Subject: Robot vacuum and mop for next year's range

Hello,

We supply floor-care appliances to retail chains under their own names. They review the range every spring and drop models that come back too often. We need a household robot that sweeps, vacuums and damp-mops in one pass, 150,000 a year.

It has to get under furniture with 110 mm of clearance and be no more than 360 mm across the body; soft bristles may reach further. Owners carry it between floors, so it must stay under 3.5 kg dry. It should hold at least 400 ml of water and 250 ml of dust, and wipe a strip at least 250 mm wide.

We need 10 kPa of suction with the inlet blocked, 0.25 m/s on hard floor, and 3.3 hours from one charge at the lowest suction. With the mop off it must cross sills and rug edges of 8 mm. It must map rooms in the dark, sweep along walls, stay off stairs, and notice furniture at a push of 5 N or less.

Our charging dock is settled. Its two contacts give 20 V and 0.6 A. They are 86.6 mm apart and touch the underside 43 mm behind the robot's foremost point.

Most returns are for hair, clogged filters and smelly cloths. Owners must be able to take out the brush roller, filter and mop without tools. A service desk should change the battery with a screwdriver. Whatever encloses the battery must go out by itself if set alight.

We mould plastics and assemble small appliances. The line works by hand with powered screwdrivers and simple fixtures. Our toolroom doesn't build unscrewing moulds, so please avoid moulded threads.

Regards,
Product manager, floor care

---

**What the brief loads**

The heaviest case is a full tank. I allow 2.9 kg dry, and 0.46 kg of water makes 3.36 kg, or 33 N. If the two drive wheels carry all of it, each takes 16.5 N. On an 8 mm sill a 70 mm wheel has a lever of √(35² − 27²) = 22 mm, so it needs 0.37 N m. Steady driving needs far less; I allow 0.12 N m per wheel.

**Water at the back, a caster at the front**

The body is 320 mm round. Wheels sit on the middle line at a track of 212 mm, with the roller between them. The bin and tank fill the rear, and the mop lies under them.

A caster at the rear would balance the water, but it would cut into the cloth and run on the wet floor. I put one caster in front and hold it down with ten 3 mm steel plates at the front left: 45 × 40 × 30 mm of steel is 0.42 kg. I estimate the centre of mass 23 mm ahead of the axle dry and 5 mm ahead with a full tank. Without the plates a full tank would put it behind the axle.

Two spinning mop pads would scrub harder. Two drives of the side brush's size take about 33 ml each out of the 460 ml tank, before any walls round them, which leaves less than 400 ml. A flat cloth, 279 mm wide, needs no drive.

**Seeing in the dark**

A camera needs light. A scanner behind a front window sees only forward. A laser scanner in a turret sees all round, except behind three pillars 4.6 mm wide. The deck ends at 76 mm, the beam runs at 91 mm and the cover at 100 mm.

**Wheels that drop**

A motor on the axle, inboard of the tyre, would reach from x = 96 to about 65 mm and cut into the roller housing, which ends at 75. So the motor lies across the front of the wheel, 54 mm ahead of the axle, and its barrel is the pivot of the suspension arm. The wheel can drop 24 mm. A spring of about 11.7 N on a 27.6 mm lug presses the tyre down with 11.7 × 27.6 / 54 = 6 N. A switch reports a dropped wheel.

Four spur stages give 2 × 2.5 × 3 × 3.5 = 52.5. The motor's 3 mN m becomes 0.13 N m at 95% per mesh, against 0.12 needed. The peak is 0.4 N m, with the current limited to 0.6 A. The last mesh then carries 0.4 / 0.0126 = 32 N on 4.6 mm of face. With a form factor of 0.3 that is 32 / (4.6 × 0.6 × 0.3) = 39 MPa at the acetal pinion's root. Acetal and PA6 gears alternate, so unlike plastics run together. The cases are PA6-GF30 and the axle runs in two sintered bushes.

**Roller and side brush**

The roller's 385 motor gives 8 mN m. Through 7.5 to 1 and three meshes that is 51 mN m, against 50 needed at 1,100 rpm. Here and at the wheels the margin is under a tenth on an assumed load, so the motors' heat on carpet must be measured, and larger ones fitted if they overheat. The whole head swings about the motor's axis, so the roller can rise 3.9 mm and sink 1.3 mm. The core is extruded PA6 tube, sawn and drilled for 112 tufts, with silicone blades moulded on.

The side brush turns at 200 rpm through 26 to 1: 1.6 mN m becomes about 36 mN m, against 30. It reaches 38 mm past the rim at the right front, but only 3 mm beyond the robot's side. Its TPU arms bend over a sill.

**Air and dirt**

The bought blower has a 44 mm impeller at 60,000 rpm. Its tip runs at 138 m/s, so ρu² is 23 kPa, and the rated 13 kPa is 0.57 of that. A soft EPDM throat joins the moving head to the bin. Its floor ends at 29.5 mm, above the bin's sill at 27, so dirt doesn't meet a step; with the head at its lowest the two are about level. Air passes up through the filter, along a duct under the deck and into the blower. It leaves through the body and the side vents.

**Water**

The tank wraps round the bin in one clear ABS box, which slides out backwards. A slit valve opens on a fixed spigot. A small pump fills a closed channel in the mop plate, which drips through five 1 mm holes. The plate floats on two hooks, and two springs press the cloth down, with an estimated 3.3 to 4.1 N whatever the tank holds.

**Bumper, stairs and dock**

The bumper covers the front half and moves 4 mm. Two sprung levers push it out and break light beams when it is hit. Six infrared sensors watch for stairs. The front one sees an edge 38 mm before the trailing caster roller reaches it, 0.13 s at 0.3 m/s. Two look down at the rear, outboard of the wheels and just ahead of the mop, as the robot would otherwise back over an edge unseen. They see it 32 mm before a wheel reaches it, 0.32 s at 0.1 m/s, the most at which the robot backs. Two nickel-plated brass pads, 18 × 20 mm, meet the dock.

**How the pieces are made**

At 150,000 a year the plastic pieces are injection moulded, apart from the roller core; silicone and EPDM are pressed, except the bin's inlet flap, which is die-cut. Most deep faces have about 0.6° of draft, and where mould halves shut on each other over more than 3 mm they lean by 3° or more. Thread-forming screws of 2.2 and 2.9 mm make their own threads in plain cored holes, so no mould has to unscrew. The tank's filler has a push-in plug for the same reason.

The chassis and battery hatch are PC-ABS V0, since they enclose the pack. Shell and bumper are plain PC-ABS. Counterweight plates and charging pads are stamped, axles and the caster stem are headed, and foam seals are die-cut. The small motor pinions, three per robot, are sintered bronze.

**Power and leads**

The pack is 14.4 V, 3.2 Ah, or 46 Wh, and gives 10 A. All drives at their peak, with the electronics, take 8.8 A. One board lies flat in the front with its plugs along the edges. The leads to the scanner and bumper have spare loops, so they can be plugged in before those parts close.

**Assembly and service**

Small parts, counterweight, pump and hoses go into the chassis first, then the caster, roller head, wheel arms and their housings. Side brush drive, blower and board follow, and the bin and tank slide in. The top is built up separately and held by six screws from below. The bumper closes the front, and the battery goes in under a hatch with two screws. Roller, guard, side brush and mop come last.

The owner unlatches the guard and tilts the roller out by 10°. The mop unclips. The filter lies under the bin's push-in lid.

**Check against the brief**

- Height 100 mm and body 320 mm (325 mm over the side brush's arms and the mop cloth): met.
- Mass 2.9 kg, or 3.1 kg with the pack that the run time needs: met by estimate, to be weighed.
- Water 460 ml: met. Dust: 390 ml less the filter's pocket leaves about 320 ml: met.
- Mopped strip 279 mm: met.
- Suction 13 kPa: met at the blower; to be tested at the inlet, behind the seals.
- Speed 0.3 m/s: met.
- Run time: 46 Wh over 3.3 h allows 14 W. The roller alone needs 5.8 W at its rated load, before its motor's losses, so this depends on light running. Wheels and side brush add 2.7 W; with gear losses that is 10 W at the motor shafts, for which small brushed motors draw about 14 W, and the fan comes on top: missed at these loads. The pack needs eight cells, 92 Wh, which allow 28 W; the front is full, so it must be rearranged or the body grown within 360 mm to take them ahead of the axle, with the counterweight kept, as 0.2 kg of cells in its place would let a full tank tip the robot back. To be tested.
- Sill of 8 mm: 0.37 of 0.4 N m, or 0.39 with the larger pack, which leaves 0.1 kg for a larger body, and it needs a friction coefficient of 22 / 27 = 0.8; if the TPU tyres slip, they need a softer grade. The side brush's hub, 3 mm above the floor, and the caster cup and roller guard, at 5 mm, must also ride over it. To be tested.
- Mapping in the dark: the scanner brings its own light; to be tested with the pillars' blind strips.
- Sweeping along walls: on the right side only, and the robot must run within 3 mm of the wall for the bristles to touch it; if it can't, they must be longer. To be tested.
- Stairs: to be tested going forward and in reverse. Forward from 0.3 m/s, stopping within 38 mm takes 0.3² / (2 × 0.038) = 1.2 m/s², and more with the sensor's delay, which has to be worked out. In reverse from 0.1 m/s, braking at 0.5 m/s² takes 0.1² / (2 × 0.5) = 0.01 m, or 10 of the 32 mm. With 5 mm of balance that doesn't tip the robot while its centre of mass lies below 5 × 9.81 / 0.5 = 98 mm. The test in reverse needs a full tank, as the mop then already hangs over.
- Bump force: 2 to 3 N estimated at the start of travel, rising with it; the force at which a beam breaks is still to be worked out. To be tested.
- Dock: 86.6 mm apart and 43.4 mm from the front: met. A charger on the board steps the 20 V down; at 12 W the larger pack takes at least 92 / 12 = 7.7 hours.
- Roller, filter and mop without tools, battery with a screwdriver: met.
- Battery enclosure: chassis and hatch are V0; the foam above the pack and the plug in the well's roof have no such grade in the model yet, so flame-retardant ones must be specified and tested.
- Hand assembly: met on your line. The tank's ultrasonic weld and the roller's stapled tufts need machines, so a brush maker tufts the roller and an outside firm welds the tank, with its catch and spring already in; the added cost has to be worked out.
- No moulded threads: met.

Weak spots that stay open: only 5 mm of balance with a full tank, which the larger pack must add to; no exhaust duct, so fine dust can settle inside until one leads from the blower to the vents; and no bump switch on the turret, so 5 N isn't shown for a low shelf that touches only the turret. It needs a switch there, or a motion sensor proven at 5 N; neither is in the model yet.

The model that follows still has four cells. I won't release it until the larger pack, the flame-retardant foam and plug, and a switch or sensor for the turret are in.

design.py (build123d, millimetres) builds the pieces and their assembly, and ends with product, the parts list, where each made piece names the folder of its shop programs. Its other words: bodies: what moves as one, the first standing still; joins: how the copies of a body hold; joints: a tree, each at 0 in the pose drawn; after: joints that move first; lifted: off the floor for this move; stops: copies that meet at the end of a range; couples: gears, screws, belts and cables; followers: pushed along until they touch; rolls: how it runs on the floor; springs: their two ends; cables: drawn only; order: each copy with the way it comes from, and how far; show: about six seconds of the product at work; comes_out: pulls right out; along: threaded on before the wire is fixed; bends: pressed aside as the other moves; in_place: wound, tied or threaded where it sits; limbs: a latch, tab or flap that bends as part of its piece; yearly: how many are made in a year; spec: the ratings, loads, sizes and flows of such a product; turn: leaves its place by turning; drives: what moves each axis. Part 1 of 5:

FILE: design.py
"""Robot vacuum and mop, 320 mm, with a laser turret. The front is -y, the robot's left +x."""
import functools
import math

from build123d import *


# Mouldings
WALL, THIN, DRAFT, SHUT_OFF = 2.5, 1.8, 0.6, 3
ROOT_R = 0.6  # at the roots of ribs and bosses; walls meet with a radius of half their thickness
SMALL_PILOT, SMALL_CLEAR, SMALL_BOSS = 1.8, 2.5, 5  # for 2.2 thread-forming screws
LARGE_PILOT, LARGE_CLEAR, LARGE_BOSS = 2.3, 3.3, 6  # for 2.9 thread-forming screws

# Underside: flat inside a circle, a shallow cone outside it
BELLY_Z, BELLY_R, BELLY_Y, BELLY_SLOPE = 12, 123, 25, 8
SLAB_Z, RIB, RIB_TOP = 7, 1.6, 20
TUB_FRONT_R, TUB_REAR_R, TUB_DRAFT = 141.2, 156.2, 2
SHOULDER, SHOULDER_ANGLE = (141, 8), 41  # where the tub widens behind the bumper
FLANGE_R, FLANGE_Z, FLANGE_TOP = 151.5, 20.3, 22.5
TOWERS = [(s * x, y) for x, y in ((45, -132.5), (141.5, 15), (112, 93)) for s in (1, -1)]
TOWER_D, TOWER_BORE, TOWER_TOP = 10, 6.4, 62
EDGE_NOTCHES = (58, -40)  # degrees from the front
LABEL = (-10, 72, -75, -19)
HOLDER_AT = (-88, -19)
WEIGHT_X, WEIGHT_Y, WEIGHT_Z, WEIGHT_L, WEIGHT_W, WEIGHT_T, WEIGHT_PLATES, WEIGHT_MITRE = 53.5, -102, 27, 45, 40, 3, 10, 41  # keeps the caster down under a full tank
WEIGHT_SCREWS, WEIGHT_RESTS, WEIGHT_HOLE = [(68, -113), (100, -88)], [(60, -89), (84, -106)], 3.3

# Bumper and its strip
BODY_R, BUMPER_Z, BUMPER_BEVEL_Z, BUMPER_TOP, BUMPER_END_Y, BUMPER_TRAVEL = 160, 20, 28, 73, 11, 4
BUMPER_FOOT_R, BUMPER_BEVEL_R, BUMPER_WALL = 157.6, 159.5, 2.1
STRIP_Z, STRIP_IN_R, STRIP_OUT_R, STRIP_CUP = 18, 146.5, 157, 6.8
STRIP_SCREW_R, STRIP_ANGLES = 152, [s * a for a in (9, 34, 62.5, 89.5) for s in (1, -1)]
STOP_X, STOP_W, STOP_Y, STOP_EAR_R, BUMPER_SWAY = 149, 2.6, -11, 153.6, 1.6
TAB_R, TAB_Z, TAB_SPANS = 149.3, 22.7, ((30, 38.5), (61, 69), (86, 93.5))
END_RIB_Y = 9  # a tapered rib inside each end
WINDOW_MOUTH, WINDOW_BACK = (-161, 42, 31, 67), (-145.5, 34.5, 36, 64.5)  # y, half width, foot, head
PANE_CHAMFER = 0.7  # clears the fillet at the back of the recess
WINDOW_BEZEL = (1.2, 0.5)  # width, depth
CLIFF_R, CLIFF_ANGLES, EYE_L, EYE_W, EYE_BEZEL = 144.8, (0, 79, -79, -56), 18, 7, 1.4
EYE_EAR, EYE_EAR_Z = (13.7, 0), 7
REAR_CLIFF_AT, REAR_CLIFF_Z = (141, 32), 16  # outboard of the wheels, just ahead of the mop
WALL_EYE = (-158.8, -6, 48)
LEVER_R, LEVER_ANGLE, LEVER_Z, LEVER_T = 143, 46, 66, 3
LEVER_NOSE, LEVER_SPRING_AT, LEVER_SPRING_L, LEVER_FLAG_AT, BREAKER_IN = (36, 8.05), 16, 12, 33, 16

# Upper shell, trim lid and turret
DECK_Z, DECK_TOP, DECK_FRONT_R, APRON_Z, SKIRT_R, SKIRT_Z, SKIRT_Y, FLANGE_TAPER = 73, 76, 153, 60, 159, 17.3, 22, 5
VENT_YS, VENT_ZS, VENT_D = [y + 3.8 * k for y in (32, 52.5) for k in range(5)], [35 + 3.6 * k for k in range(7)], 2.2
TRIM_R, TRIM_TOP, TRIM_SCREWS, TRIM_SEAT = 151, 79, [(62, -10), (-62, -10), (122, 76), (-122, 76), (0, -132)], 69
TRIM_GATE_Z = DECK_TOP + 0.6
TURRET_AT, COLLAR_R, COLLAR_TOP, TURRET_R, HEIGHT = (0, 35), 42, 85.5, 39, 100
PILLAR_R, PILLAR_L, PILLAR_W, PILLAR_SOCKET, PILLAR_ANGLES, SCANNER_EAR_R, SCANNER_EAR_Z = 34, 8.6, 4.6, 1, (90, 210, 330), 33, 80
SCANNER_LEAD_AT = (-19, 22)
KEYS, KEY_D = [(11, -108), (-11, -108)], 12

# Battery, charging pads and caster
BATTERY_AT, BATTERY_W, BATTERY_L, BATTERY_Z, BATTERY_ROOF = (-42.5, -56.5), 37, 69, 15.5, 54
CONTACTS_AT, CONTACT_EAR, CONTACT_EAR_Z = (BATTERY_AT[0], -28.5), 11.5, 59.2
HATCH, HATCH_T, HATCH_SCREWS, HATCH_CUP_TOP = (-76, -19, -98, -19), 2.2, [(-13.3, -77), (-13.3, -27)], 16.8
TONGUE_YS, TONGUE_W, TONGUE_L, TONGUE_T, HATCH_TILT = (-25.5, -45.5, -91.5), 7, 3.5, 1.9, 8
PAD_X, PAD_Y, PAD_W, PAD_L, PAD_T, PAD_CORNER, PAD_TAB, PAD_FOLD, PAD_SEAT = 43.3, -116.6, 18, 20, 0.4, 4, 5, 3, 2.2
CASTER_Y, CASTER_WELL_D, CASTER_ROOF, CASTER_BOSS_TOP = -114, 47, 30.1, 41
CASTER_R, CASTER_TRAIL, CASTER_POCKET_TOP, STEM_D = 11, 7, 23.3, 4

# Gearboxes, in their own frame: the motor seats on z = 0 at the origin; teeth, pins and journals run in PAO grease with PTFE
MODULE, SHIFT, BACKLASH, LEAD_IN = 0.6, 0.3, 0.06, 0.3
PINION_TEETH, PINION_FACE, PINION_HUB, PINION_L = 12, 3.8, 5.8, 6
CASE_WALL, CASE_RIM, CASE_H, CASE_MOTOR_R, CASE_OUT_R, CASE_FILLET = 2, 10.2, 12, 14.5, 16, 0.8
GEAR_Z, GEAR_L, GEAR_FACE, GEAR_PIN, PIN_Z, PIN_L = 2.2, 7.8, 3.5, 2, 0.6, 12
THIRD_FACE, AXLE_FACE, PINION_Z = 3, 4.6, 2.4  # the last mesh carries most, and is widest
GEAR_BORE, PIN_SEAT, PIN_SOCKET = GEAR_PIN + 0.08, GEAR_PIN - 0.02, GEAR_PIN + 0.12
LID_SPIGOT, LID_SPIGOT_H, LID_SOCKET, SOCKET_SLOT = 3.8, 0.8, 3.95, 0.15
WEB_SINK, GATE_R, AXLE_GATE_R, GATE_RELIEF = 0.8, 3, 4.5, 0.5  # the gears' gate marks run in reliefs of the cases
OUTPUT_TEETH, IDLER_TEETH, ROLLER_TEETH = 42, 36, 30
WHEEL_TRAIN, BRUSH_TRAIN = (24, 30, 36, OUTPUT_TEETH), (30, 36, OUTPUT_TEETH)
WHEEL_AXES, BRUSH_AXES = ([(sum(MODULE * (PINION_TEETH + z) / 2 for z in t[:k + 1]), 0) for k in range(len(t))] for t in (WHEEL_TRAIN, BRUSH_TRAIN))
ARM_L, BRUSH_CASE_L = WHEEL_AXES[-1][0], BRUSH_AXES[-1][0]
SMALL_MOTOR = dict(d=24.4, boss=6.4, shaft=2, pinion=2.05, pitch=17, thread=2)  # 320 and 370 cans
LARGE_MOTOR = dict(d=27.7, boss=10, shaft=2.3, pinion=2.32, pitch=16, thread=2.5)  # 385 can
SPINDLE_D, BUSH_GRIP, SCREW_SINK = 5.9, 0.08, 0.5

# Drive wheels
WHEEL_D, TYRE_W, TRACK, TREAD_BLOCKS, TREAD_DEPTH, HUB_D, HUB_GRIP = 70, 20, 212, 18, 2, 62, 7.5
AXLE_D, AXLE_SEAT_D, AXLE_HEAD_D, AXLE_BOSS_Z = 4.96, 3.96, 8, -7.2  # the gear's knurl, on the thin end, passes clear through the inner bush
CASE_X, ARM_TILT, ARM_DROP = 117, 2.5, 27
PIVOT_Y, PIVOT_Z = -ARM_L * math.cos(math.radians(ARM_TILT)), WHEEL_D / 2 + ARM_L * math.sin(math.radians(ARM_TILT))
WHEEL_MID = TRACK / 2 - CASE_X
INNER_BUSH, OUTER_BUSH = (5, 8, 8), (4, 7, 3)  # bore, outside, length
WELL_IN, WELL_STEP_X, WELL_OUT, WELL_FRONT, WELL_STEP_Y, WELL_REAR, WELL_NOSE = 94, 119.5, 131.5, -46, 23, 41.5, -69.7
WELL_LIP = (-53, -43.2, 10.6)  # front, rear, underside
JOURNAL_R, TRUNNION_D = 13.6, 8
HOUSING_SCREWS, HOUSING_EAR, HOUSING_ROOF, HOUSING_TOP = [(111, -75.1), (136.9, -44), (126, 28.4)], 3, 55, 72.6
SPRING_X, LUG_H, LUG_W, ANCHOR_Y, DROP_SWITCH_AT = 123, 27.6, 6, 26, (133.2, -32.75)
FINGER_R, FINGER_X = (22, 25.5), 130.5  # works the drop switch, beside the spring

# Side brush
BRUSH_AT, BRUSH_CASE_ANGLE, BRUSH_CASE_TOP, BRUSH_EARS = (-96, -89), -37, 36.6, [(37, 20), (-5, 19.5)]
BRUSH_ARMS, BRUSH_PHASE, BRUSH_ARM_R, BRUSH_R, BRUSH_HEX, BRUSH_SEAT_Z, BRUSH_TOP = 3, 10, 34, 67, 5, 6.5, 11
BRUSH_CORE_R, BRUSH_CORE_Z, TUFT_Z, TUFT_T, TUFT_W, TUFT_ROOT, TUFT_SET = 9.3, 5.4, 3.7, 1.6, 4.2, 5, 25  # a tuft leaves its arm at TUFT_Z, so many degrees down
DOME_AT, DOME_R, DOME_Z = (-92, -70), 47, 8.3

# Roller
ROLLER_Y, ROLLER_Z, ROLLER_R, ROLLER_HALF, ROLLER_TWIST, ROLLER_ROWS, ROLLER_PHASE = 10.5, 19.5, 19.4, 69.5, 40, 4, 10
BLADE_START = (360 / ROLLER_ROWS - ROLLER_TWIST) / 2
SLEEVE_R, CORE_D, CORE_BORE_AF, ROLLER_TILT = 10.7, 19, 10, 10
BRISTLES, BRISTLE_PITCH, BRISTLE_D, BRISTLE_DEPTH = 14, 4.9, 2, 2.8  # tufts in half a row
BLADE_SLOT = (42, 16, 7, 1.2)  # from the middle, from the axis, length, width
DRIVE_D, DRIVE_CORE_D, DRIVE_RIB, DRIVE_PLAY, DRIVE_CROWN, DRIVE_END = 7.7, 4.4, 1.7, 0.65, 67.8, 64.3  # the drive's three ribs are crowned at x = DRIVE_CROWN
DRIVE_BUSH, TAIL_BUSH, DRIVE_BUSH_TOP, DRIVE_PILOT = (8, 12, 6), (6, 10, 4), 6.3, 12
ROLLER_PIN, ROLLER_PIN_L, ROLLER_PIN_IN = 3, 12, 7
CHAMBER_R, CHAMBER_HALF, CHAMBER_END, CHAMBER_Z = 20.8, 73, 75, 15.5
FLOAT_Y, FLOAT_DROP, FLOAT_RANGE, FLOAT_PIN, FLOAT_REST = -26, 2, 6, 6, (-88.3, 25, 24)
THROAT_W, THROAT_Z, THROAT_TOP, SPOUT_Y, INLET_Z, INLET_TOP = 68, 22, 36, 35, 27, 43
THROAT_RISE, THROAT_MOUTH, THROAT_LIP = 21.5, (49.4, 33, 29.5, 41.5), (51, 40, 18.4, 47)  # degrees; y, half width, foot, head
GUARD, GUARD_Z, GUARD_NOSE_Z, GUARD_KNEE_Y, MOUTH_Y = (-84, 89.8, -14.5, 42.5), 5, 12.5, 7, (-8.5, 27.5)
LIP_SCREWS, LATCH_X, LATCH_W, FRONT_LATCH_W, LATCH_WAIST_Z = [(x, 33.5) for x in (-71, -23.7, 23.7, 71)], 50, 13.6, 11.6, 9.2
ROLLER_CASE_SCREWS, FLANGE_BOSS_X = [(-11.3, 0), (39.5, 8.5), (10.5, -13.5)], 66  # the last two go through into the housing

# Air and water
BLOWER_AT, BLOWER_R, BLOWER_Z, BLOWER_TOP, BLOWER_EYE = (14, -58), 28, 36, 54.9, 22
BLOWER_EAR_R, BLOWER_EAR_ANGLES = 35, (100, 235, 350)
BLOWER_SCREW_L, BLOWER_SHOULDER_D, BLOWER_SHOULDER_L = 13, 3.6, 5.2  # the shoulder is snug in the grommet
BAFFLE_X, BAFFLE_Y, BAFFLE_TOP = (22.5, 43), -110, 56
DUCT_W, DUCT_Z, DUCT_RIM, DUCT_END_Y, OUTLET_W, OUTLET_Z = 44, 57, 71.6, 47.2, 38, 59
DUCT_SCREWS = [(BLOWER_AT[0] + s * 26.5, y) for s in (1, -1) for y in (-20, 30)]
BOX_HALF, BOX_Y, BOX_R, BOX_Z, BOX_RIM, BOX_TOP, BOX_CORNER = 101, 50, 158.4, 17, 70.3, 72.5, (-81, 72)
COVER_Z, WELD_RIDGE, LID_SEAL_W, LID_SEAL_T, LID_SEAL_GAP = 70.7, 0.6, 2.4, 3, 1.8
BOX_WALL, TANK_CORNER_R, BULKHEADS = 2.2, 2, ((-BOX_HALF - 2, -41), (41, BOX_HALF + 2))
BIN_HALF, BIN_REAR, FILTER_HALF, FILTER_REAR, FILTER_Z, FILTER_H = 51, 128, 42, 86, 49, 9  # a bin of 390 ml, its filter included, in a tank of 460 ml
CATCH_HALF, CATCH_Y, CATCH_SHELF, CATCH_Z, CATCH_TRAVEL = 10, 143, 52, 60, 2.5
BOX_OVERTRAVEL = 0.6  # the box can be pushed this much further into its seals, so that the catch snaps up
FILL_AT, FILL_D, VALVE_X, VALVE_Z = (76, 85), 16, -90.5, 24
PUMP_AT, PUMP_EAR, PUMP_Z, NOZZLE_AT, COUPLER_SCREW = (-124, 56), 11.5, 30, (-112, 81.5), (-90.5, 56)
BARB_D, HOSE_D, HOSE_BEND, HOSE_TOP = 3.4, 5, 12, 63
SPEAKER_AT, SPEAKER_Z, SPEAKER_D = (128.5, 55), 33, 23  # behind the left vents
PRESENCE_AT, PRESENCE_Z, PRESENCE_REACH, MAGNET_D, MAGNET_H = (108.6, 62), 20, 9, 6, 3
BOX_MAGNET_AT, MOP_MAGNET_AT = (96, 55), (PRESENCE_AT[0], PRESENCE_AT[1] + PRESENCE_REACH)

# Mop
MOP_HALF, MOP_Y, MOP_R, CLOTH_Z, CLOTH_T, TAPE_T, PLATE_TOP = 139.5, 45.5, 160.5, 0, 2.3, 1, 10.3
PLATE_Z = CLOTH_Z + CLOTH_T + TAPE_T
PLATE_FLOOR = PLATE_Z + 2.8
MOP_HOOK_X, MOP_HOOK_Y, MOP_HOOK_Z, MOP_HOOK_W, MOP_DROP, MOP_LIFT = 127.9, 76, 17.6, 9.2, 0.8, BELLY_Z - PLATE_TOP  # the plate floats on its hooks
MOP_SPRING_AT, MOP_SPRING_Z, MOP_SPRING_TOP = (70, 95), 4.9, 13.2
DRIPS, DRIP_D, CHANNEL_W, CHANNEL_Z, CHANNEL_COVER = range(-100, 101, 50), 1, 7, 4.4, 3
NOZZLE_BORE, NOZZLE_ROOF, NOZZLE_TOP = 5, 18, 19.5  # a socket in the underside, so that nothing catches on a sill with the mop off
NIPPLE_D, NIPPLE_BEAD, NIPPLE_BORE, NIPPLE_TOP = 4.4, 5.3, 2, 16

# Main board
BOARD_Z, BOARD_T, BOARD_FRONT, BOARD_REAR, BOARD_HALF, BOARD_NOTCH = 59, 1.6, -120, -44, 86, (-10, 38, -82)
BOARD_OUTLINE = [(-55, BOARD_FRONT), (55, BOARD_FRONT), (BOARD_HALF, -85), (BOARD_HALF, BOARD_REAR), (BOARD_NOTCH[1], BOARD_REAR), BOARD_NOTCH[1:],
                 BOARD_NOTCH[::2], (BOARD_NOTCH[0], BOARD_REAR), (-BOARD_HALF, BOARD_REAR), (-BOARD_HALF, -85)]
BOARD_SCREWS = [(-56, -62), (-27, -87), (0, -97), (57, -48.5), (50, -95)]
PLUGS = {  # the mouth on the board's edge, and the way it faces
    **{name: (x, BOARD_FRONT, 270) for name, x in (("right barrier", -33), ("side brush", -24), ("wall", -15), ("front cliff", -5.5), ("obstacle", 5), ("dock", 22), ("left barrier", 32))},
    **{name: (BOARD_HALF, y, 0) for name, y in (("left wheel", -77.5), ("speaker", -66.5), ("left cliff", -57.4), ("left rear", -54.6), ("left drop", -49))},
    **{name: (-BOARD_HALF, y, 180) for name, y in (("right wheel", -77.5), ("corner cliff", -66.4), ("right cliff", -57.3), ("right rear", -54.5), ("right drop", -49))},
    **{name: (x, BOARD_REAR, 90) for name, x in (("pump", -71), ("presence", -61.5), ("scanner", -49.5), ("battery", -36), ("blower", -20), ("roller", 69))},
}

ADD, CUT, KEEP, ASIDE = Mode.ADD, Mode.SUBTRACT, Mode.INTERSECT, Mode.PRIVATE
ALONG_Y = Plane(origin=(0, 0, 0), x_dir=(1, 0, 0), z_dir=(0, -1, 0))  # sketch x, z; heights are -y


# ---------------------------------------------------------------- features

def sin(degrees):
    return math.sin(math.radians(degrees))


def cos(degrees):
    return math.cos(math.radians(degrees))


def tan(degrees):
    return math.tan(math.radians(degrees))


def polar(r, angle, about=(0, 0)):
    return about[0] + r * cos(angle), about[1] + r * sin(angle)


def rim(r, angle):
    """A place on the rim, so many degrees from the front toward the left."""
    return polar(r, angle - 90)


def both(*spots):
    return [(s * x, y) for s in (1, -1) for x, y in spots]


def feature(solids, mode):
    if mode != ASIDE:
        add(solids, mode=mode)
    return solids


def outline(points, r=0):
    with BuildSketch() as sketch:
        Polygon(*points, align=None)
        if r:
            fillet(sketch.vertices(), r)
    return sketch.sketch


def rect(x0, x1, y0, y1, r=0):
    return outline([(x0, y0), (x1, y0), (x1, y1), (x0, y1)], r)


def hexagon(flats):
    return outline([polar(flats / 2 / cos(30), 60 * k) for k in range(6)])


def hull(*circles):
    """The outline round circles (x, y, r), listed anticlockwise."""
    ways = [math.degrees(math.atan2(b[1] - a[1], b[0] - a[0]) - math.acos((a[2] - b[2]) / math.dist(a[:2], b[:2]))) for a, b in zip(circles, circles[1:] + circles[:1])]
    with BuildSketch() as sketch:
        with BuildLine():
            for k, a in enumerate(circles):
                b, start, end = circles[(k + 1) % len(circles)], ways[k - 1], ways[k]
                ThreePointArc(polar(a[2], start, a), polar(a[2], start + (end - start) % 360 / 2, a), polar(a[2], end, a))
                Line(polar(a[2], end, a), polar(b[2], end, b))
        make_face()
    return sketch.sketch


def pad(sketch, z0, z1, mode=ADD, draft=DRAFT, on=Plane.XY):
    """An extrusion from z0 to z1 that narrows toward z1 by its draft."""
    solid = extrude(sketch, abs(z1 - z0), taper=draft, mode=ASIDE)
    return feature(on.offset(z0).location * (solid if solid.center().Z * (z1 - z0) > 0 else solid.mirror(Plane.XY)), mode)


def block(x0, x1, y0, y1, z0, z1, mode=ADD, r=0, draft=DRAFT):
    """A drafted block; up to 3 mm high it needs no draft."""
    return pad(rect(x0, x1, y0, y1, r), z0, z1, mode, draft * (abs(z1 - z0) > 3))


def wedge(x0, x1, y0, y1, z0, z1, mode=ASIDE):
    """An opening of this size at z1, that widens toward z0 so that the mould's halves can shut on its sides."""
    grow = abs(z1 - z0) * tan(SHUT_OFF)
    return pad(rect(x0 - grow, x1 + grow, y0 - grow, y1 + grow), z0, z1, mode, SHUT_OFF)


def across(points, x0, x1, mode=ADD):
    """A profile in y and z, run along x."""
    return pad(outline(points), x0, x1, mode, 0, Plane.YZ)


def posts(spots, d, z0, z1, mode=ADD, draft=DRAFT, on=Plane.XY):
    """Round posts, d across at z1, that widen toward z0 by their draft."""
    h, solids = abs(z1 - z0), []
    for x, y in spots:
        foot = Plane(origin=(x, y, z0), z_dir=(0, 0, z1 - z0))
        solids.append(on.location * (Solid.make_cone(d / 2 + h * tan(draft), d / 2, h, foot) if draft and h > 3 else Solid.make_cylinder(d / 2, h, foot)))
    return feature(solids if len(solids) > 1 else solids[0], mode)


def rods(spots, d, z0, z1, mode=ADD, on=Plane.XY):
    return posts(spots, d, z0, z1, mode, 0, on)


def holes(spots, d, z0, z1, on=Plane.XY):
    return rods(spots, d, z0, z1, CUT, on)


def pilots(spots, d, mouth, end):
    """Cored holes, d across 3 mm from their mouth, that narrow by their draft."""
    return posts(spots, d - 2 * (abs(end - mouth) - 3) * tan(DRAFT), mouth, end, CUT)


def lead_ins(spots, d, mouth, depth, mode=CUT):
    """Cones of 45 degrees at the mouths of holes d across; a negative depth goes down."""
    return feature([Solid.make_cone(d / 2 + abs(depth), d / 2, abs(depth), Plane((x, y, mouth), z_dir=(0, 0, depth))) for x, y in spots], mode)


def turned(profile, mode=ADD, at=(0, 0), span=None):
    """A profile in r and z, revolved about an upright axis; span in degrees from the front."""
    face = Plane.XZ * (outline(profile) if isinstance(profile, list) else profile)
    start, end = span or (0, 360)
    return feature(Pos(*at) * Rot(0, 0, start - 90) * revolve(face, Axis.Z, end - start, mode=ASIDE), mode)


def sided(solid, mode=ADD):
    return feature([solid, solid.mirror(Plane.YZ)], mode)


def inside_corners(part):
    """The edges at which two faces meet in a sharp inside corner."""
    normals = {}
    for face in part.faces():
        for edge in face.edges().filter_by(lambda edge: edge.length > 0):
            normals.setdefault(edge, []).append(face.normal_at(edge @ 0.5))
    return [edge for edge, sides in normals.items() if sides[0].cross(sides[-1]).dot(edge % 0.5) < -sin(40)]


def round_inside(builder, r, *features):
    """Fillets the inside corners on these features, or all of them."""
    solids = [solid for shape in features for solid in shape.solids()]
    fillet([edge for edge in inside_corners(builder.part) if not solids or any(solid.is_inside(edge @ 0.5, 0.01) for solid in solids)], r)


def snap_arm(edge, z, way, foot, t):
    """Profile of an arm t thick, beside a ledge at (edge, z) that it overlaps by 0.7 toward way."""
    return [(edge + way * v, h) for v, h in ((-0.5 - t, foot), (0, foot), (0, z - 1), (0.7, z - 1), (0.7, z + 1.15), (-0.4, z + 3), (-0.1 - t, z + 3))]


def snap_window(edge, z, way, ramp=45):
    """Profile of the opening under that arm's barb; it leaves a ramp, which lets go when pulled."""
    top = z - 0.1 + 0.9 * tan(ramp)
    return [(edge + way * v, h) for v, h in ((-0.15 - z * tan(DRAFT), 0), (1.4 + z * tan(SHUT_OFF), 0), (1.4, top), (0.75, top), (-0.15, z - 0.1))]


AXIS = [(0, 0)]

# ---------------------------------------------------------------- frames

ARMS = [Location(Plane((s * CASE_X, PIVOT_Y, PIVOT_Z), (0, cos(ARM_TILT), -sin(ARM_TILT)), (s, 0, 0))) for s in (1, -1)]
BRUSH_CASE = Location(Plane((*polar(BRUSH_CASE_L, BRUSH_CASE_ANGLE, BRUSH_AT), BRUSH_CASE_TOP), (*polar(-1, BRUSH_CASE_ANGLE), 0), (0, 0, -1)))
ROLLER_CASE = Location(Plane((CHAMBER_END, FLOAT_Y, PIVOT_Z), (0, 1, 0), (1, 0, 0)))
LEVERS = [Location(Plane((*rim(LEVER_R, s * LEVER_ANGLE), LEVER_Z + LEVER_T / 2), (-s * cos(LEVER_ANGLE), -sin(LEVER_ANGLE), 0), (0, 0, s))) for s in (1, -1)]
CLIFFS = [Location((*rim(CLIFF_R, a), FLANGE_Z), a) for a in CLIFF_ANGLES]
CLIFF_SENSORS = [frame * Rot(0, 0, 180 * (a < 0)) for frame, a in zip(CLIFFS, CLIFF_ANGLES)]
EYES = CLIFF_SENSORS + [Location(Plane(WALL_EYE, (0, 1, 0), (1, 0, 0)))]
REAR_CLIFFS = [Location((s * REAR_CLIFF_AT[0], REAR_CLIFF_AT[1], REAR_CLIFF_Z), 90) for s in (1, -1)]


def belly_z(x, y):
    return BELLY_Z + max(0, math.hypot(x, y - BELLY_Y) - BELLY_R) * tan(BELLY_SLOPE)


PADS = [Location((s * PAD_X, PAD_Y, belly_z(PAD_X, PAD_Y) + 1), (-BELLY_SLOPE, 0, 0)) for s in (1, -1)]


def spot(frame, x=0, y=0, z=0):
    return tuple((frame * Pos(x, y, z)).position)


def meeting(a, ra, b, rb):
    """The place ra from a and rb from b, left of the way from a to b."""
    d = math.dist(a, b)
    return polar(ra, math.degrees(math.atan2(b[1] - a[1], b[0] - a[0]) + math.acos((ra ** 2 + d ** 2 - rb ** 2) / (2 * ra * d))), a)


ROLLER_OUT, ROLLER_FIRST_ANGLE = (ROLLER_Y - FLOAT_Y, ROLLER_Z - PIVOT_Z), 20
ROLLER_FIRST = polar(MODULE * (PINION_TEETH + 36) / 2, ROLLER_FIRST_ANGLE)
ROLLER_AXES = [ROLLER_FIRST, meeting(ROLLER_FIRST, MODULE * (PINION_TEETH + IDLER_TEETH) / 2, ROLLER_OUT, MODULE * (IDLER_TEETH + ROLLER_TEETH) / 2), ROLLER_OUT]
WHEEL_MESHES, BRUSH_MESHES = ([(PINION_TEETH, z) for z in train] for train in (WHEEL_TRAIN, BRUSH_TRAIN))
ROLLER_MESHES = [(PINION_TEETH, 36), (PINION_TEETH, IDLER_TEETH), (IDLER_TEETH, ROLLER_TEETH)]


def in_mesh(axes, meshes, phase=0):
    """Each gear's place in its case, turned so that its teeth mesh with the one before; the last stands as near to phase as its teeth allow."""
    turns, before, turn = [], (0, 0), 0
    for axis, (small, large) in zip(axes, meshes):
        toward = math.degrees(math.atan2(axis[1] - before[1], axis[0] - before[0]))
        before, turn = axis, toward + 180 + 180 / large - (turn - toward) * small / large
        turns.append(turn)
    turns[-1] = phase + math.remainder(turn - phase, 360 / large)
    return [Location((*axis, 0), turn) for axis, turn in zip(axes, turns)]


WHEEL_GEARS, ROLLER_GEARS = in_mesh(WHEEL_AXES, WHEEL_MESHES), in_mesh(ROLLER_AXES, ROLLER_MESHES, ROLLER_PHASE)
BRUSH_GEARS = in_mesh(BRUSH_AXES, BRUSH_MESHES, 180 + BRUSH_CASE_ANGLE - BRUSH_PHASE)
WHEEL_LOW, WHEEL_HIGH = Pos(0, 0, GEAR_Z), Location((0, 0, GEAR_Z + GEAR_L), (180, 0, 0))  # a cluster gear, either way up
STRIP_SCREWS = [rim(STRIP_SCREW_R, a) for a in STRIP_ANGLES]
BRUSH_BOSSES = [spot(BRUSH_CASE, *ear)[:2] for ear in BRUSH_EARS]
BLOWER_BOSSES = [polar(BLOWER_EAR_R, a, BLOWER_AT) for a in BLOWER_EAR_ANGLES]
PUMP_BOSSES = [(PUMP_AT[0] + s * PUMP_EAR, PUMP_AT[1]) for s in (1, -1)]
PILLARS = [polar(PILLAR_R, a, TURRET_AT) for a in PILLAR_ANGLES]
SCANNER_BOSSES = [polar(SCANNER_EAR_R, a, TURRET_AT) for a in (30, 150, 270)]
CLIFF_BOSSES = [spot(frame, *EYE_EAR)[:2] for frame in CLIFF_SENSORS]
REAR_CLIFF_BOSSES = [spot(frame, *EYE_EAR)[:2] for frame in REAR_CLIFFS]
CONTACT_BOSSES = [(CONTACTS_AT[0] + s * CONTACT_EAR, CONTACTS_AT[1]) for s in (1, -1)]
BREAKERS = [frame * Pos(LEVER_FLAG_AT - 0.7, -BREAKER_IN) for frame in LEVERS]
BREAKER_BOSSES = [spot(frame, 0, -7)[:2] for frame in BREAKERS]


# ---------------------------------------------------------------- chassis

@functools.cache
def above_belly(lift):
    """All that lies above the underside, raised by lift."""
    z = BELLY_Z + lift
    return turned([(0, z), (BELLY_R, z), (BELLY_R + 150, z + 150 * tan(BELLY_SLOPE)), (BELLY_R + 150, 130), (0, 130)], ASIDE, (0, BELLY_Y))


@functools.cache
def tub(inset):
    """The chassis in plan: narrow behind the bumper, full width at the rear."""
    top, x, y = FLANGE_TOP + 1, SHOULDER[0], SHOULDER[1] + inset / cos(SHOULDER_ANGLE)
    with BuildPart() as body:
        turned([(0, 0), (TUB_REAR_R - inset - top * tan(TUB_DRAFT), 0), (TUB_REAR_R - inset, top), (0, top)])
        pad(outline([(x - 12, y - 12 * tan(SHOULDER_ANGLE)), (x + 30, y + 30 * tan(SHOULDER_ANGLE)), (x + 30, 170), (-x - 30, 170), (-x - 30, y + 30 * tan(SHOULDER_ANGLE)), (12 - x, y - 12 * tan(SHOULDER_ANGLE))]), top, 0, KEEP, TUB_DRAFT)
        turned([(0, 0), (TUB_FRONT_R - inset - top * tan(TUB_DRAFT), 0), (TUB_FRONT_R - inset, top), (0, top)])
    return body.part


@functools.cache
def hull_of_chassis(inset):
    """The tub over the underside, with the side brush's cone and dome."""
    with BuildPart() as body:
        add(above_belly(inset))
        turned([(0, BRUSH_TOP + 0.5 + inset), (9, BRUSH_TOP + 0.5 + inset), (29, BRUSH_TOP + 8.5 + inset), (0, BRUSH_TOP + 8.5 + inset)], at=BRUSH_AT)
        add(Location((*DOME_AT, DOME_Z + DOME_R), (90, 0, 90)) * Solid.make_sphere(DOME_R - inset))
        posts([BRUSH_AT], 2 * (12 + inset), 0, BRUSH_TOP + 0.5 + inset, CUT)
        add(tub(inset), mode=KEEP)
    return body.part


def hatch_outline(grow):
    x0, x1, y0, y1 = HATCH
    with BuildSketch() as sketch:
        add(rect(x0 - grow, x1 + grow, y0 - grow, y1 + grow, 3 + grow))
        for x, y in HATCH_SCREWS:
            add(rect(x1 - 8, x + 5.4 + grow, y - 5.4 - grow, y + 5.4 + grow, 5 + grow))
        with Locations(DOME_AT):
            Circle(22.5 - grow, mode=CUT)
        with Locations(BRUSH_AT):
            Circle(20 - grow, mode=CUT)
    return sketch.sketch


def battery_well(grow):
    x, y = BATTERY_AT
    return rect(x - BATTERY_W / 2 - grow, x + BATTERY_W / 2 + grow, y - BATTERY_L / 2 - grow, y + BATTERY_L / 2 + grow, 1 + grow)


def well_outline(grow, nose):
    return [(WELL_IN - grow, nose), (WELL_OUT + grow, nose), (WELL_OUT + grow, WELL_STEP_Y + grow), (WELL_STEP_X + grow, WELL_STEP_Y + grow), (WELL_STEP_X + grow, WELL_REAR + grow), (WELL_IN - grow, WELL_REAR + grow)]


def eye_outline(grow):
    return rect(-EYE_L / 2 - grow, EYE_L / 2 + grow, -EYE_W / 2 - grow, EYE_W / 2 + grow, 1.6 + grow)


def pad_recess(frame, mode):
    return pad(rect(-PAD_W / 2 - 6.5, PAD_W / 2 + 6.5, -PAD_L / 2 - 6.5, PAD_L / 2 + 6.5, 10), -4, 0, mode, 45, Plane(frame))


def arm_stop():
    """The room of a dropped arm; its sloping floor is the arm's lower stop."""
    lean = ARM_TILT + ARM_DROP + math.degrees(math.asin((CASE_OUT_R - CASE_MOTOR_R) / ARM_L))
    edge = polar(CASE_MOTOR_R, -90 - lean, (PIVOT_Y, PIVOT_Z))
    return across([edge, polar(24, -lean, edge), (WELL_FRONT + 6, edge[1])], CASE_X - 0.5, WELL_OUT, ASIDE)


def bay_mouth():
    return above_belly(WALL) & wedge(-BOX_HALF - 0.4, BOX_HALF + 0.4, 100, 190, 30, SLAB_Z)


def saddles():
    """Bores for the arm's journal and trunnion and the roller's trunnion, half in the chassis and half in the wheel housing."""
    return [rods([(y, PIVOT_Z)], d + 0.3, x0, x1, ASIDE, Plane.YZ) for y, d, x0, x1 in ((PIVOT_Y, 2 * JOURNAL_R, WELL_IN - 3, WELL_IN + 1), (PIVOT_Y, TRUNNION_D, WELL_OUT - 1, WELL_OUT + 3), (FLOAT_Y, FLOAT_PIN, WELL_IN - 3, WELL_IN + 1))]


def tongue_windows():
    """Openings through which the hatch's tongues reach over the floor."""
    return [block(HATCH[0] - 0.25, HATCH[0] + 2 * TONGUE_L + 1.5, y - TONGUE_W / 2 - 0.4, y + TONGUE_W / 2 + 0.4, SLAB_Z, 22, ASIDE, draft=0) for y in TONGUE_YS]


def tongue_seats():
    return [block(HATCH[0] - TONGUE_L - 1.5, HATCH[0], y - TONGUE_W / 2 - 0.4, y + TONGUE_W / 2 + 0.4, tongue_z(y), 22, ASIDE, draft=0) for y in TONGUE_YS]


def tongue_z(y):
    return belly_z(HATCH[0] - TONGUE_L, y - TONGUE_W / 2) + WALL


def on_floor(r, *solids):
    """Stands walls, ribs or bosses on the chassis's floor, with a fillet round their roots."""
    z = BELLY_Z + WALL - 0.03
    floor = turned(outline([(0, 0), (BELLY_R + 80, 0), (BELLY_R + 80, z + 80 * tan(BELLY_SLOPE)), (BELLY_R, z), (0, z)], 6), ASIDE, (0, BELLY_Y))
    with BuildPart() as standing:
        add([floor, *solids])
        round_inside(standing, r, floor)
        add(above_belly(WALL - 0.01), mode=KEEP)
    add(standing.part)


def bay_walls():
    """The sides of the bay for the bin and tank, and the bulkheads ahead of it."""
    with BuildPart() as walls:
        sided(block(BOX_HALF + 0.4, BOX_HALF + 3.2, WELL_REAR + 2.2, 115.5, SLAB_Z, DECK_Z - 0.2, ASIDE))
        for x0, x1 in BULKHEADS:
            block(x0, x1, BOX_Y - 3.6, BOX_Y - 0.3, SLAB_Z, DECK_Z - 0.2)
        round_inside(walls, WALL / 2)
    return walls.part


def make_chassis():
    foot = SLAB_Z
    with BuildPart() as chassis:
        rods(AXIS, 2 * BODY_R, foot, FLANGE_TOP)
        add(hull_of_chassis(WALL), mode=CUT)
        round_inside(chassis, WALL / 2)
        add(bay_mouth(), mode=CUT)
        add(pad(hatch_outline(2), foot, 20, ASIDE, 0) - above_belly(HATCH_T + 2))
        # bay of the bin and tank
        on_floor(1, bay_walls())
        sided(block(BOX_HALF + 0.4, BOX_HALF + 3.2, WELL_REAR + 1, WELL_REAR + 4, foot, PIVOT_Z, ASIDE))
        on_floor(1, block(-BOX_HALF - 2, BOX_HALF + 2, BOX_Y - 2, BOX_Y + 0.65 - BOX_OVERTRAVEL, foot, 20, ASIDE))  # the box's stop
        block(BULKHEADS[0][1] + 1, BULKHEADS[1][0] - 1, BOX_Y - 4, BOX_Y + 2, 21, BOX_Z - 2, CUT)  # room for the throat's lip
        on_floor(ROOT_R, *sided(block(60, 62.4, BOX_Y - 1, 141, foot, BOX_Z, ASIDE), ASIDE))
        block(-BOX_HALF - 5, -BOX_HALF + 1, 54.5, 64.5, DECK_Z, 50, CUT, draft=3)  # hose notch
        # wheel wells; the right one's front stands in the side brush's dome
        inner, outer = well_outline(0.1, WELL_NOSE), well_outline(2.4, WELL_NOSE - 2.3)
        left, right = sided(pad(outline([(WELL_STEP_X - 3, inner[0][1]), (WELL_STEP_X - 3, outer[0][1]), outer[0], *outer[:1:-1], (outer[1][0], PIVOT_Y - 7), (inner[1][0], PIVOT_Y - 7), *inner[2:], inner[0]], 1), foot, PIVOT_Z, ASIDE))
        on_floor(ROOT_R, left, right & block(-BODY_R, 0, WELL_FRONT, BOX_Y, foot, PIVOT_Z, ASIDE))
        for (x, y), (dx, dy) in zip(HOUSING_SCREWS, ((0, 1), (-1, 0), (0, -1))):
            sided(pad(hull((x, y, 3.2), (x + 1.4 * dx, y + 1.4 * dy, 3.2)), foot, PIVOT_Z, ASIDE))
        # towers, wells and bosses
        on_floor(1, *posts(TOWERS, TOWER_D, foot, TOWER_TOP, ASIDE), posts([(0, CASTER_Y)], CASTER_WELL_D + 4, foot, CASTER_ROOF + WALL, ASIDE))
        round_inside(chassis, 1, pad(battery_well(3.2), foot, BATTERY_ROOF + 2))
        stem = posts([(0, CASTER_Y)], 8.5, CASTER_ROOF + 1, CASTER_BOSS_TOP)
        slope = turned([(0, CASTER_ROOF), (23, CASTER_ROOF), (23, CASTER_ROOF + WALL + 0.5), (4, CASTER_BOSS_TOP - 1.5), (0, CASTER_BOSS_TOP - 1.5)], ASIDE)
        gussets = feature([Location((0, CASTER_Y, 0), a) * (block(-22, 22, -RIB / 2, RIB / 2, CASTER_ROOF + 1, CASTER_BOSS_TOP, ASIDE) & slope) for a in (0, 60, 120)], ADD)
        round_inside(chassis, ROOT_R, stem, *gussets, posts(BOARD_SCREWS[2:3], 4.4, CASTER_ROOF + 1, BOARD_Z), *posts(BOARD_SCREWS[:2], SMALL_BOSS, BATTERY_ROOF + 1, BOARD_Z),
                     *posts(BRUSH_BOSSES, LARGE_BOSS, foot, BRUSH_CASE_TOP - CASE_RIM))
        on_floor(ROOT_R, block(*BAFFLE_X, BAFFLE_Y - WALL, BAFFLE_Y, foot, BAFFLE_TOP, ASIDE))  # takes the blower's jet
        posts(CONTACT_BOSSES, SMALL_BOSS, BATTERY_ROOF + 1, CONTACT_EAR_Z)
        posts(CLIFF_BOSSES, SMALL_BOSS, FLANGE_TOP - 1, FLANGE_Z + EYE_EAR_Z)
        posts(REAR_CLIFF_BOSSES, SMALL_BOSS, foot, REAR_CLIFF_Z + EYE_EAR_Z)
        feature([pad(rect(-13, EYE_EAR[0], -4.7, 4.7, 3), foot - REAR_CLIFF_Z, FLANGE_TOP - FLANGE_Z, ASIDE, 0, Plane(frame)) for frame in REAR_CLIFFS], ADD)  # flat seats on the sloping floor
        posts(HATCH_SCREWS, 13.5, foot, HATCH_CUP_TOP + THIN)
        posts(HATCH_SCREWS, LARGE_BOSS, HATCH_CUP_TOP, 27)
        bosses = [(BLOWER_BOSSES, LARGE_BOSS, BLOWER_Z - 2), (PUMP_BOSSES, SMALL_BOSS, PUMP_Z), ([COUPLER_SCREW], SMALL_BOSS, VALVE_Z - 3), ([NOZZLE_AT], NOZZLE_BORE + 3.2, NOZZLE_TOP), ([PRESENCE_AT], SMALL_BOSS, PRESENCE_Z),
                  (WEIGHT_SCREWS, LARGE_BOSS + 1, WEIGHT_Z), (WEIGHT_RESTS, 3.4, WEIGHT_Z), (BOARD_SCREWS[3:], 4.4, BOARD_Z)]
        on_floor(ROOT_R, *[posts([at], d, foot, top, ASIDE) for spots, d, top in bosses for at in spots])
        posts([NOZZLE_AT], BARB_D, NOZZLE_TOP, 25)
        x, y = COUPLER_SCREW
        on_floor(ROOT_R, block(x - 4.9, x + 4.9, y + 6, y + 9, foot, VALVE_Z, ASIDE))  # a fork keeps the coupler in line with the valve
        block(x - 3.05, x + 3.05, y + 5, y + 10, VALVE_Z, VALVE_Z - 3, CUT)
        block(FLOAT_REST[0] - 3.5, FLOAT_REST[0] + 2.5, FLOAT_REST[1] - 1.2, FLOAT_REST[1] + 1.2, foot, FLOAT_REST[2] - (FLOAT_REST[1] + 2 - FLOAT_Y) * tan(FLOAT_DROP))
        sided(block(MOP_HOOK_X - 5, MOP_HOOK_X + 1.1, MOP_HOOK_Y - 6, MOP_HOOK_Y + 6, foot, MOP_HOOK_Z, ASIDE))
        for frame in PADS:
            pad(rect(-17, 17, -18, 18, 10), -3, PAD_SEAT, ADD, 30, Plane(frame))
        # ribs
        on_floor(ROOT_R, *[block(BATTERY_AT[0] + BATTERY_W / 2 + 2, x, y - RIB / 2, y + RIB / 2, foot, RIB_TOP, ASIDE) for x, y in ((WELL_IN - 1, -36), (WELL_IN - 1, -67), (66, -83))])
        on_floor(ROOT_R, *[block(x - RIB / 2, x + RIB / 2, y, GUARD[2] - 5.5, foot, RIB_TOP, ASIDE) for x, y in ((0, CASTER_Y + CASTER_WELL_D / 2 + 1), (33, -83), (66, -83.5))])
        on_floor(ROOT_R, posts([SPEAKER_AT], SPEAKER_D, foot, SPEAKER_Z, ASIDE) - posts([SPEAKER_AT], SPEAKER_D - 3.8, SPEAKER_Z + 1, foot, ASIDE))
        # the outside
        skin = hull_of_chassis(0) + rods(AXIS, 2 * BODY_R, FLANGE_TOP, HEIGHT, ASIDE) + rods(AXIS, 2 * FLANGE_R, FLANGE_Z, FLANGE_TOP, ASIDE)
        add(skin + (rods([(0, BELLY_Z + 8)], 20.4, -WELL_IN, GUARD[0] - 0.6, ASIDE, Plane.YZ)), mode=KEEP)
        sided(turned(rect(FLANGE_R - 1, STOP_EAR_R, FLANGE_Z, FLANGE_TOP), ASIDE, span=(82, 89)))  # ears of the bumper's stops
        sided(pad(rect(-EYE_L / 2 - 1, EYE_L / 2 + 5, -EYE_W / 2 - 0.8, EYE_W / 2 + 0.8, 2.2), 0, -EYE_BEZEL, ASIDE, 0, Plane(CLIFFS[1])))
        # openings
        sided(pad(outline(well_outline(0, WELL_FRONT), 1), 0, 20, ASIDE, 0), CUT)
        front, rear, low = WELL_LIP
        ramp = across([(front, BELLY_Z + WALL), (front, BELLY_Z + 1.6), (rear - 2, low), (rear, low), (rear + 1, BELLY_Z + WALL)], WELL_IN - 2, CASE_X, ASIDE)
        sided(block(WELL_IN - 1, CASE_X - 0.6, front - 1, rear, BELLY_Z + WALL, low, ASIDE) & ramp)  # bevelled lip ahead of the tyre
        sided(arm_stop(), CUT)
        pad(rect(GUARD[0] - 0.6, GUARD[1] + 0.7, GUARD[2] - 1.2, GUARD[3] + 3.5), 0, 18, CUT, 0)
        feature([bore for left in saddles() for bore in sided(left, ASIDE)], CUT)
        round_inside(chassis, 1, pad(battery_well(1.1), foot, BATTERY_ROOF, CUT))
        block(CONTACTS_AT[0] - 7.5, CONTACTS_AT[0] + 7.5, CONTACTS_AT[1] - 4, CONTACTS_AT[1] + 4, BATTERY_ROOF - 1, BATTERY_ROOF + 3, CUT, draft=0)
        add(pad(hatch_outline(0.25), foot, 20, ASIDE, 0) - above_belly(HATCH_T), mode=CUT)
        posts(HATCH_SCREWS, 9.9, foot, HATCH_CUP_TOP, CUT)
        feature(tongue_windows() + tongue_seats(), CUT)
        holes(both(MOP_SPRING_AT), MOP_SPRING["outer"] + 3, foot, MOP_SPRING_TOP)
        add(pad(rect(*LABEL, 6), foot, 20, ASIDE, 0) - above_belly(0.4), mode=CUT)
        round_inside(chassis, WALL / 2, posts([(0, CASTER_Y)], CASTER_WELL_D, foot, CASTER_ROOF, CUT))
        holes([(0, CASTER_Y)], STEM_D + 0.2, CASTER_ROOF - 1, CASTER_BOSS_TOP)
        holes([BRUSH_AT], SPINDLE_D + 1.6, foot, 18)
        posts([NOZZLE_AT], NOZZLE_BORE, foot, NOZZLE_ROOF, CUT)
        lead_ins([NOZZLE_AT], NOZZLE_BORE, BELLY_Z - 0.5, 1.8)
        for frame in PADS:
            pad_recess(frame, CUT)
            for s in (1, -1):
                x, y, _ = spot(frame, s * (PAD_W / 2 + 0.3))
                pad(rect(x - 0.7, x + 0.7, y - PAD_TAB / 2 - 0.3, y + PAD_TAB / 2 + 0.7), foot, 22, CUT, 0)
        feature([pad(eye_outline(0), -EYE_BEZEL, 4, ASIDE, 0, Plane(frame)) for frame in CLIFFS], CUT)
        feature([pad(eye_outline(0), -4, 4, ASIDE, 0, Plane(frame)) for frame in REAR_CLIFFS], CUT)
        feature([pad(hull((x, y, 5), (x, y + BUMPER_TRAVEL, 5)), FLANGE_Z - 1, FLANGE_TOP + 1, ASIDE, 0) for x, y in STRIP_SCREWS[:6]], CUT)
        x, y = STRIP_SCREWS[6]
        sided(pad(rect(x - 5, x + 5, y - STRIP_CUP / 2, y + STRIP_CUP / 2 + BUMPER_TRAVEL), FLANGE_Z - 1, FLANGE_TOP + 1, ASIDE, 0), CUT)
        sided(block(STOP_X - STOP_W / 2 - BUMPER_SWAY, STOP_X + STOP_W / 2 + BUMPER_SWAY, STOP_Y, y, FLANGE_Z, FLANGE_TOP, ASIDE), CUT)  # channels whose ends stop the bumper
        posts([rim(TUB_FRONT_R + 2.2, a) for a in EDGE_NOTCHES], 6.4, foot, FLANGE_Z + 0.6, CUT)
        sided(pad(rect(MOP_HOOK_X, MOP_HOOK_X + 2.9, MOP_HOOK_Y - 4.3, MOP_HOOK_Y + 4.3), foot, 20, ASIDE, 0), CUT)
        # screw holes
        posts(TOWERS, TOWER_BORE, foot, TOWER_TOP - 2, CUT)
        holes(TOWERS, LARGE_CLEAR, TOWER_TOP - 3, TOWER_TOP)
        pilots(both(*HOUSING_SCREWS), LARGE_PILOT, PIVOT_Z, FLANGE_TOP)
        pilots(HATCH_SCREWS, LARGE_PILOT, HATCH_CUP_TOP, 25.4)
        pilots(BLOWER_BOSSES, LARGE_PILOT, BLOWER_Z - 2, 15)
        pilots(BRUSH_BOSSES, LARGE_PILOT, BRUSH_CASE_TOP - CASE_RIM, 16.5)
        pilots(PUMP_BOSSES, SMALL_PILOT, PUMP_Z, 17.5)
        pilots([COUPLER_SCREW], SMALL_PILOT, VALVE_Z - 3, 14.5)
        pilots(BOARD_SCREWS[:2], SMALL_PILOT, BOARD_Z, BATTERY_ROOF - 1)
        pilots(BOARD_SCREWS[2:], SMALL_PILOT, BOARD_Z, BOARD_Z - 16)
        pilots(CLIFF_BOSSES, SMALL_PILOT, FLANGE_Z + EYE_EAR_Z, FLANGE_Z + 1.1)
        pilots(REAR_CLIFF_BOSSES, SMALL_PILOT, REAR_CLIFF_Z + EYE_EAR_Z, REAR_CLIFF_Z + 1.1)
        holes(CONTACT_BOSSES, SMALL_PILOT, BATTERY_ROOF - 1, CONTACT_EAR_Z)
        pilots([NOZZLE_AT], 1.7, 25, NOZZLE_ROOF - 1)
        pilots([PRESENCE_AT], SMALL_PILOT, PRESENCE_Z, 14)
        pilots(WEIGHT_SCREWS, LARGE_PILOT, WEIGHT_Z, 18.3)
        holes([HOLDER_AT], SMALL_CLEAR, foot, 16)
        holes([HOLDER_AT], 4.6, foot, BELLY_Z + SCREW_SINK)
    return chassis.part


def make_battery_hatch():
    with BuildPart() as hatch:
        pad(hatch_outline(0), SLAB_Z, 20, draft=0)
        add(above_belly(HATCH_T), mode=CUT)
        posts(HATCH_SCREWS, 9.4, SLAB_Z, HATCH_CUP_TOP)
        add(above_belly(0), mode=KEEP)
        posts(HATCH_SCREWS, 6.2, SLAB_Z, HATCH_CUP_TOP - HATCH_T, CUT)
        holes(HATCH_SCREWS, LARGE_CLEAR, SLAB_Z, 20)
        for y in (-20, 20):  # ribs under the pack
            block(BATTERY_AT[0] - 14, BATTERY_AT[0] + 14, BATTERY_AT[1] + y - 0.6, BATTERY_AT[1] + y + 0.6, BELLY_Z + 1, BATTERY_Z)
        for y in TONGUE_YS:  # the edge that has no screws hooks over the chassis's floor
            x, z = HATCH[0], tongue_z(y) + 0.05
            tongue = [(x, z - 2.1), (x + TONGUE_L, z - 2.1), (x + TONGUE_L - 1, z + TONGUE_T), (x - TONGUE_L, z + TONGUE_T), (x - TONGUE_L, z + 0.6), (x - TONGUE_L + 1, z), (x, z)]
            pad(outline(tongue), -y - TONGUE_W / 2, TONGUE_W / 2 - y, ADD, 0, ALONG_Y)
    return hatch.part


def make_weight_plate():
    """One plate of the counterweight; its outer end slants to clear the bumper."""
    x, y, w = WEIGHT_X + WEIGHT_L, WEIGHT_Y, WEIGHT_W / 2
    with BuildPart() as weight:
        pad(outline([(WEIGHT_X, y - w), (x - w * tan(WEIGHT_MITRE), y - w), (x + w * tan(WEIGHT_MITRE), y + w), (WEIGHT_X, y + w)], 3), 0, WEIGHT_T, draft=0)
        holes(WEIGHT_SCREWS, WEIGHT_HOLE, 0, WEIGHT_T)
    return weight.part

def make_charging_pad(folded=True):
    """The plate lies under z = 0; two tabs pass through the chassis and are folded over."""
    x, t, fold = PAD_W / 2, PAD_T, PAD_FOLD
    top = PAD_SEAT + t if folded else PAD_SEAT + fold
    with BuildPart() as plate:
        pad(rect(-x, x, -PAD_L / 2, PAD_L / 2, PAD_CORNER), -t, 0, draft=0)
        with BuildSketch(Plane.XZ):
            add(rect(-x - 2 * t, x + 2 * t, -t, top + 4 * t * (not folded), 2 * t))
            add(rect(-x - t, x + t, 0, PAD_SEAT if folded else top + 8 * t, t), mode=CUT)
            add(rect(fold - x - 2 * t, x + 2 * t - fold, 1, 20) if folded else rect(-20, 20, top, 20), mode=CUT)
        extrude(amount=PAD_TAB / 2, both=True)
    return plate.part


# ---------------------------------------------------------------- bumper

def window_box_plan(grow):
    (y0, w0, *_), (y1, w1, *_) = WINDOW_MOUTH, WINDOW_BACK
    return outline([(-w0 - 2.6 - grow, y0), (w0 + 2.6 + grow, y0), (w1 + 1.7 + grow, y1 + 2.1 + grow), (-w1 - 1.7 - grow, y1 + 2.1 + grow)])


def window_floor(drop, y):
    """Height of the window's sloping sill, less drop."""
    (y0, _, z0, _), (y1, _, z1, _) = WINDOW_MOUTH, WINDOW_BACK
    return z0 - drop + (z1 - z0) * (y - y0) / (y1 - y0)


def window_recess():
    return loft([ALONG_Y.offset(-y) * rect(-w, w, z0, z1, 4) for y, w, z0, z1 in (WINDOW_MOUTH, WINDOW_BACK)], ruled=True, mode=ASIDE)


def window_bezel():
    """A narrow step round the window's mouth."""
    (_, w0, z0, z1), (width, depth) = WINDOW_MOUTH, WINDOW_BEZEL
    frame = pad(rect(2.6 - w0 - width, w0 + width - 2.6, z0 + 0.6 - width, z1 + width - 0.4, 4 + width), BODY_R + 30, 150, ASIDE, DRAFT, ALONG_Y)
    return frame - turned([(0, BUMPER_Z), *bumper_profile(depth), (0, BUMPER_TOP)], ASIDE)


def sensor_opening():
    return pad(rect(-22, 22, 44, 60, 2), -WINDOW_BACK[0] + 1, -WINDOW_BACK[0] - 3, ASIDE, DRAFT, ALONG_Y)


def wall_eye_opening():
    return pad(eye_outline(0), -3, 3, ASIDE, 0, Plane(EYES[-1]))


def bumper_profile(inset):
    return [(BUMPER_FOOT_R - inset, BUMPER_Z), (BUMPER_BEVEL_R - inset, BUMPER_BEVEL_Z), (BODY_R - inset, BUMPER_TOP)]


def bumper_ends():
    return block(-170, 170, BUMPER_END_Y - 0.5, 50, BUMPER_Z - 1, BUMPER_TOP + 1, ASIDE)


def inside_end_ribs():
    """The cone of the end ribs' edges; they run out into the wall at its top."""
    r = BODY_R - BUMPER_WALL
    return turned([(0, TAB_Z), (r - (BUMPER_TOP - TAB_Z) * tan(SHUT_OFF), TAB_Z), (r, BUMPER_TOP), (0, BUMPER_TOP)], ASIDE)


def window_pocket(grow):
    """Cores the window's box out from below."""
    (y0, w0, *_), (y1, w1, *_) = WINDOW_MOUTH, WINDOW_BACK
    with BuildPart() as pocket:
        pad(outline([(-w0 - 0.4 - grow, y0), (w0 + 0.4 + grow, y0), (w1 - 2.1 + grow, y1 + 6), (2.1 - w1 - grow, y1 + 6)]), BUMPER_Z, 40, draft=SHUT_OFF)
        posts(AXIS, 2 * (BUMPER_FOOT_R - BUMPER_WALL - 0.18 + grow), BUMPER_Z, 40, KEEP)
        across([(y0, BUMPER_Z), (y1 + 5, BUMPER_Z), (y1 + 3.5, window_floor(2 - grow, y1 + 3.5)), (y0, window_floor(2 - grow, y0))], -50, 50, KEEP)
    return pocket.part


def make_bumper():
    y0, y1, foot = WINDOW_MOUTH[0], WINDOW_BACK[0] + 3, BUMPER_FOOT_R - BUMPER_WALL
    with BuildPart() as bumper:
        pad(window_box_plan(0), TAB_Z, BUMPER_TOP)
        across([(y0, TAB_Z), (y1, TAB_Z), (y1, WINDOW_BACK[3] + 1.6), (y0, WINDOW_MOUTH[3] + 2)], -50, 50, KEEP)
        turned([(0, BUMPER_Z), *bumper_profile(1), (0, BUMPER_TOP)], KEEP)
        add(window_pocket(0), mode=CUT)
        turned([*bumper_profile(0), *bumper_profile(BUMPER_WALL)[:0:-1], (foot, TAB_Z), (foot, BUMPER_Z)], span=(-100, 100))
        chamfer(bumper.edges().filter_by(GeomType.CIRCLE).group_by(Axis.Z)[-1].sort_by(SortBy.RADIUS)[-1], 0.8)
        round_inside(bumper, 1, block(-50, 50, y0, y1, BUMPER_BEVEL_Z + 1, BUMPER_TOP, ASIDE))
        add((turned([(0, TAB_Z), (BUMPER_FOOT_R - 0.5, TAB_Z), *bumper_profile(1)[1:], (0, BUMPER_TOP)], ASIDE) & block(-170, 170, END_RIB_Y, 20, TAB_Z, BUMPER_TOP, ASIDE)) - inside_end_ribs())
        add(bumper_ends(), mode=CUT)
        block(-8, 8, -foot - 0.4, -FLANGE_R, BUMPER_Z, TAB_Z, CUT)  # clears the chassis's gate mark
        for a, b in TAB_SPANS:
            sided(turned([(TAB_R, TAB_Z), (BUMPER_FOOT_R - 0.5, TAB_Z), (BUMPER_FOOT_R - 0.5, TAB_Z + 2), (TAB_R, TAB_Z + 2)], ASIDE, span=(a, b)))
        posts(STRIP_SCREWS[2:], SMALL_BOSS, TAB_Z, 29.5)
        posts(STRIP_SCREWS[:2], SMALL_BOSS, 34, TAB_Z)
        round_inside(bumper, 1, feature(window_recess(), CUT))
        add(window_bezel(), mode=CUT)
        add(sensor_opening(), mode=CUT)
        add(wall_eye_opening(), mode=CUT)
        pilots(STRIP_SCREWS[2:], SMALL_PILOT, 30, TAB_Z)
        pilots(STRIP_SCREWS[:2], SMALL_PILOT, TAB_Z, 31)
    return bumper.part
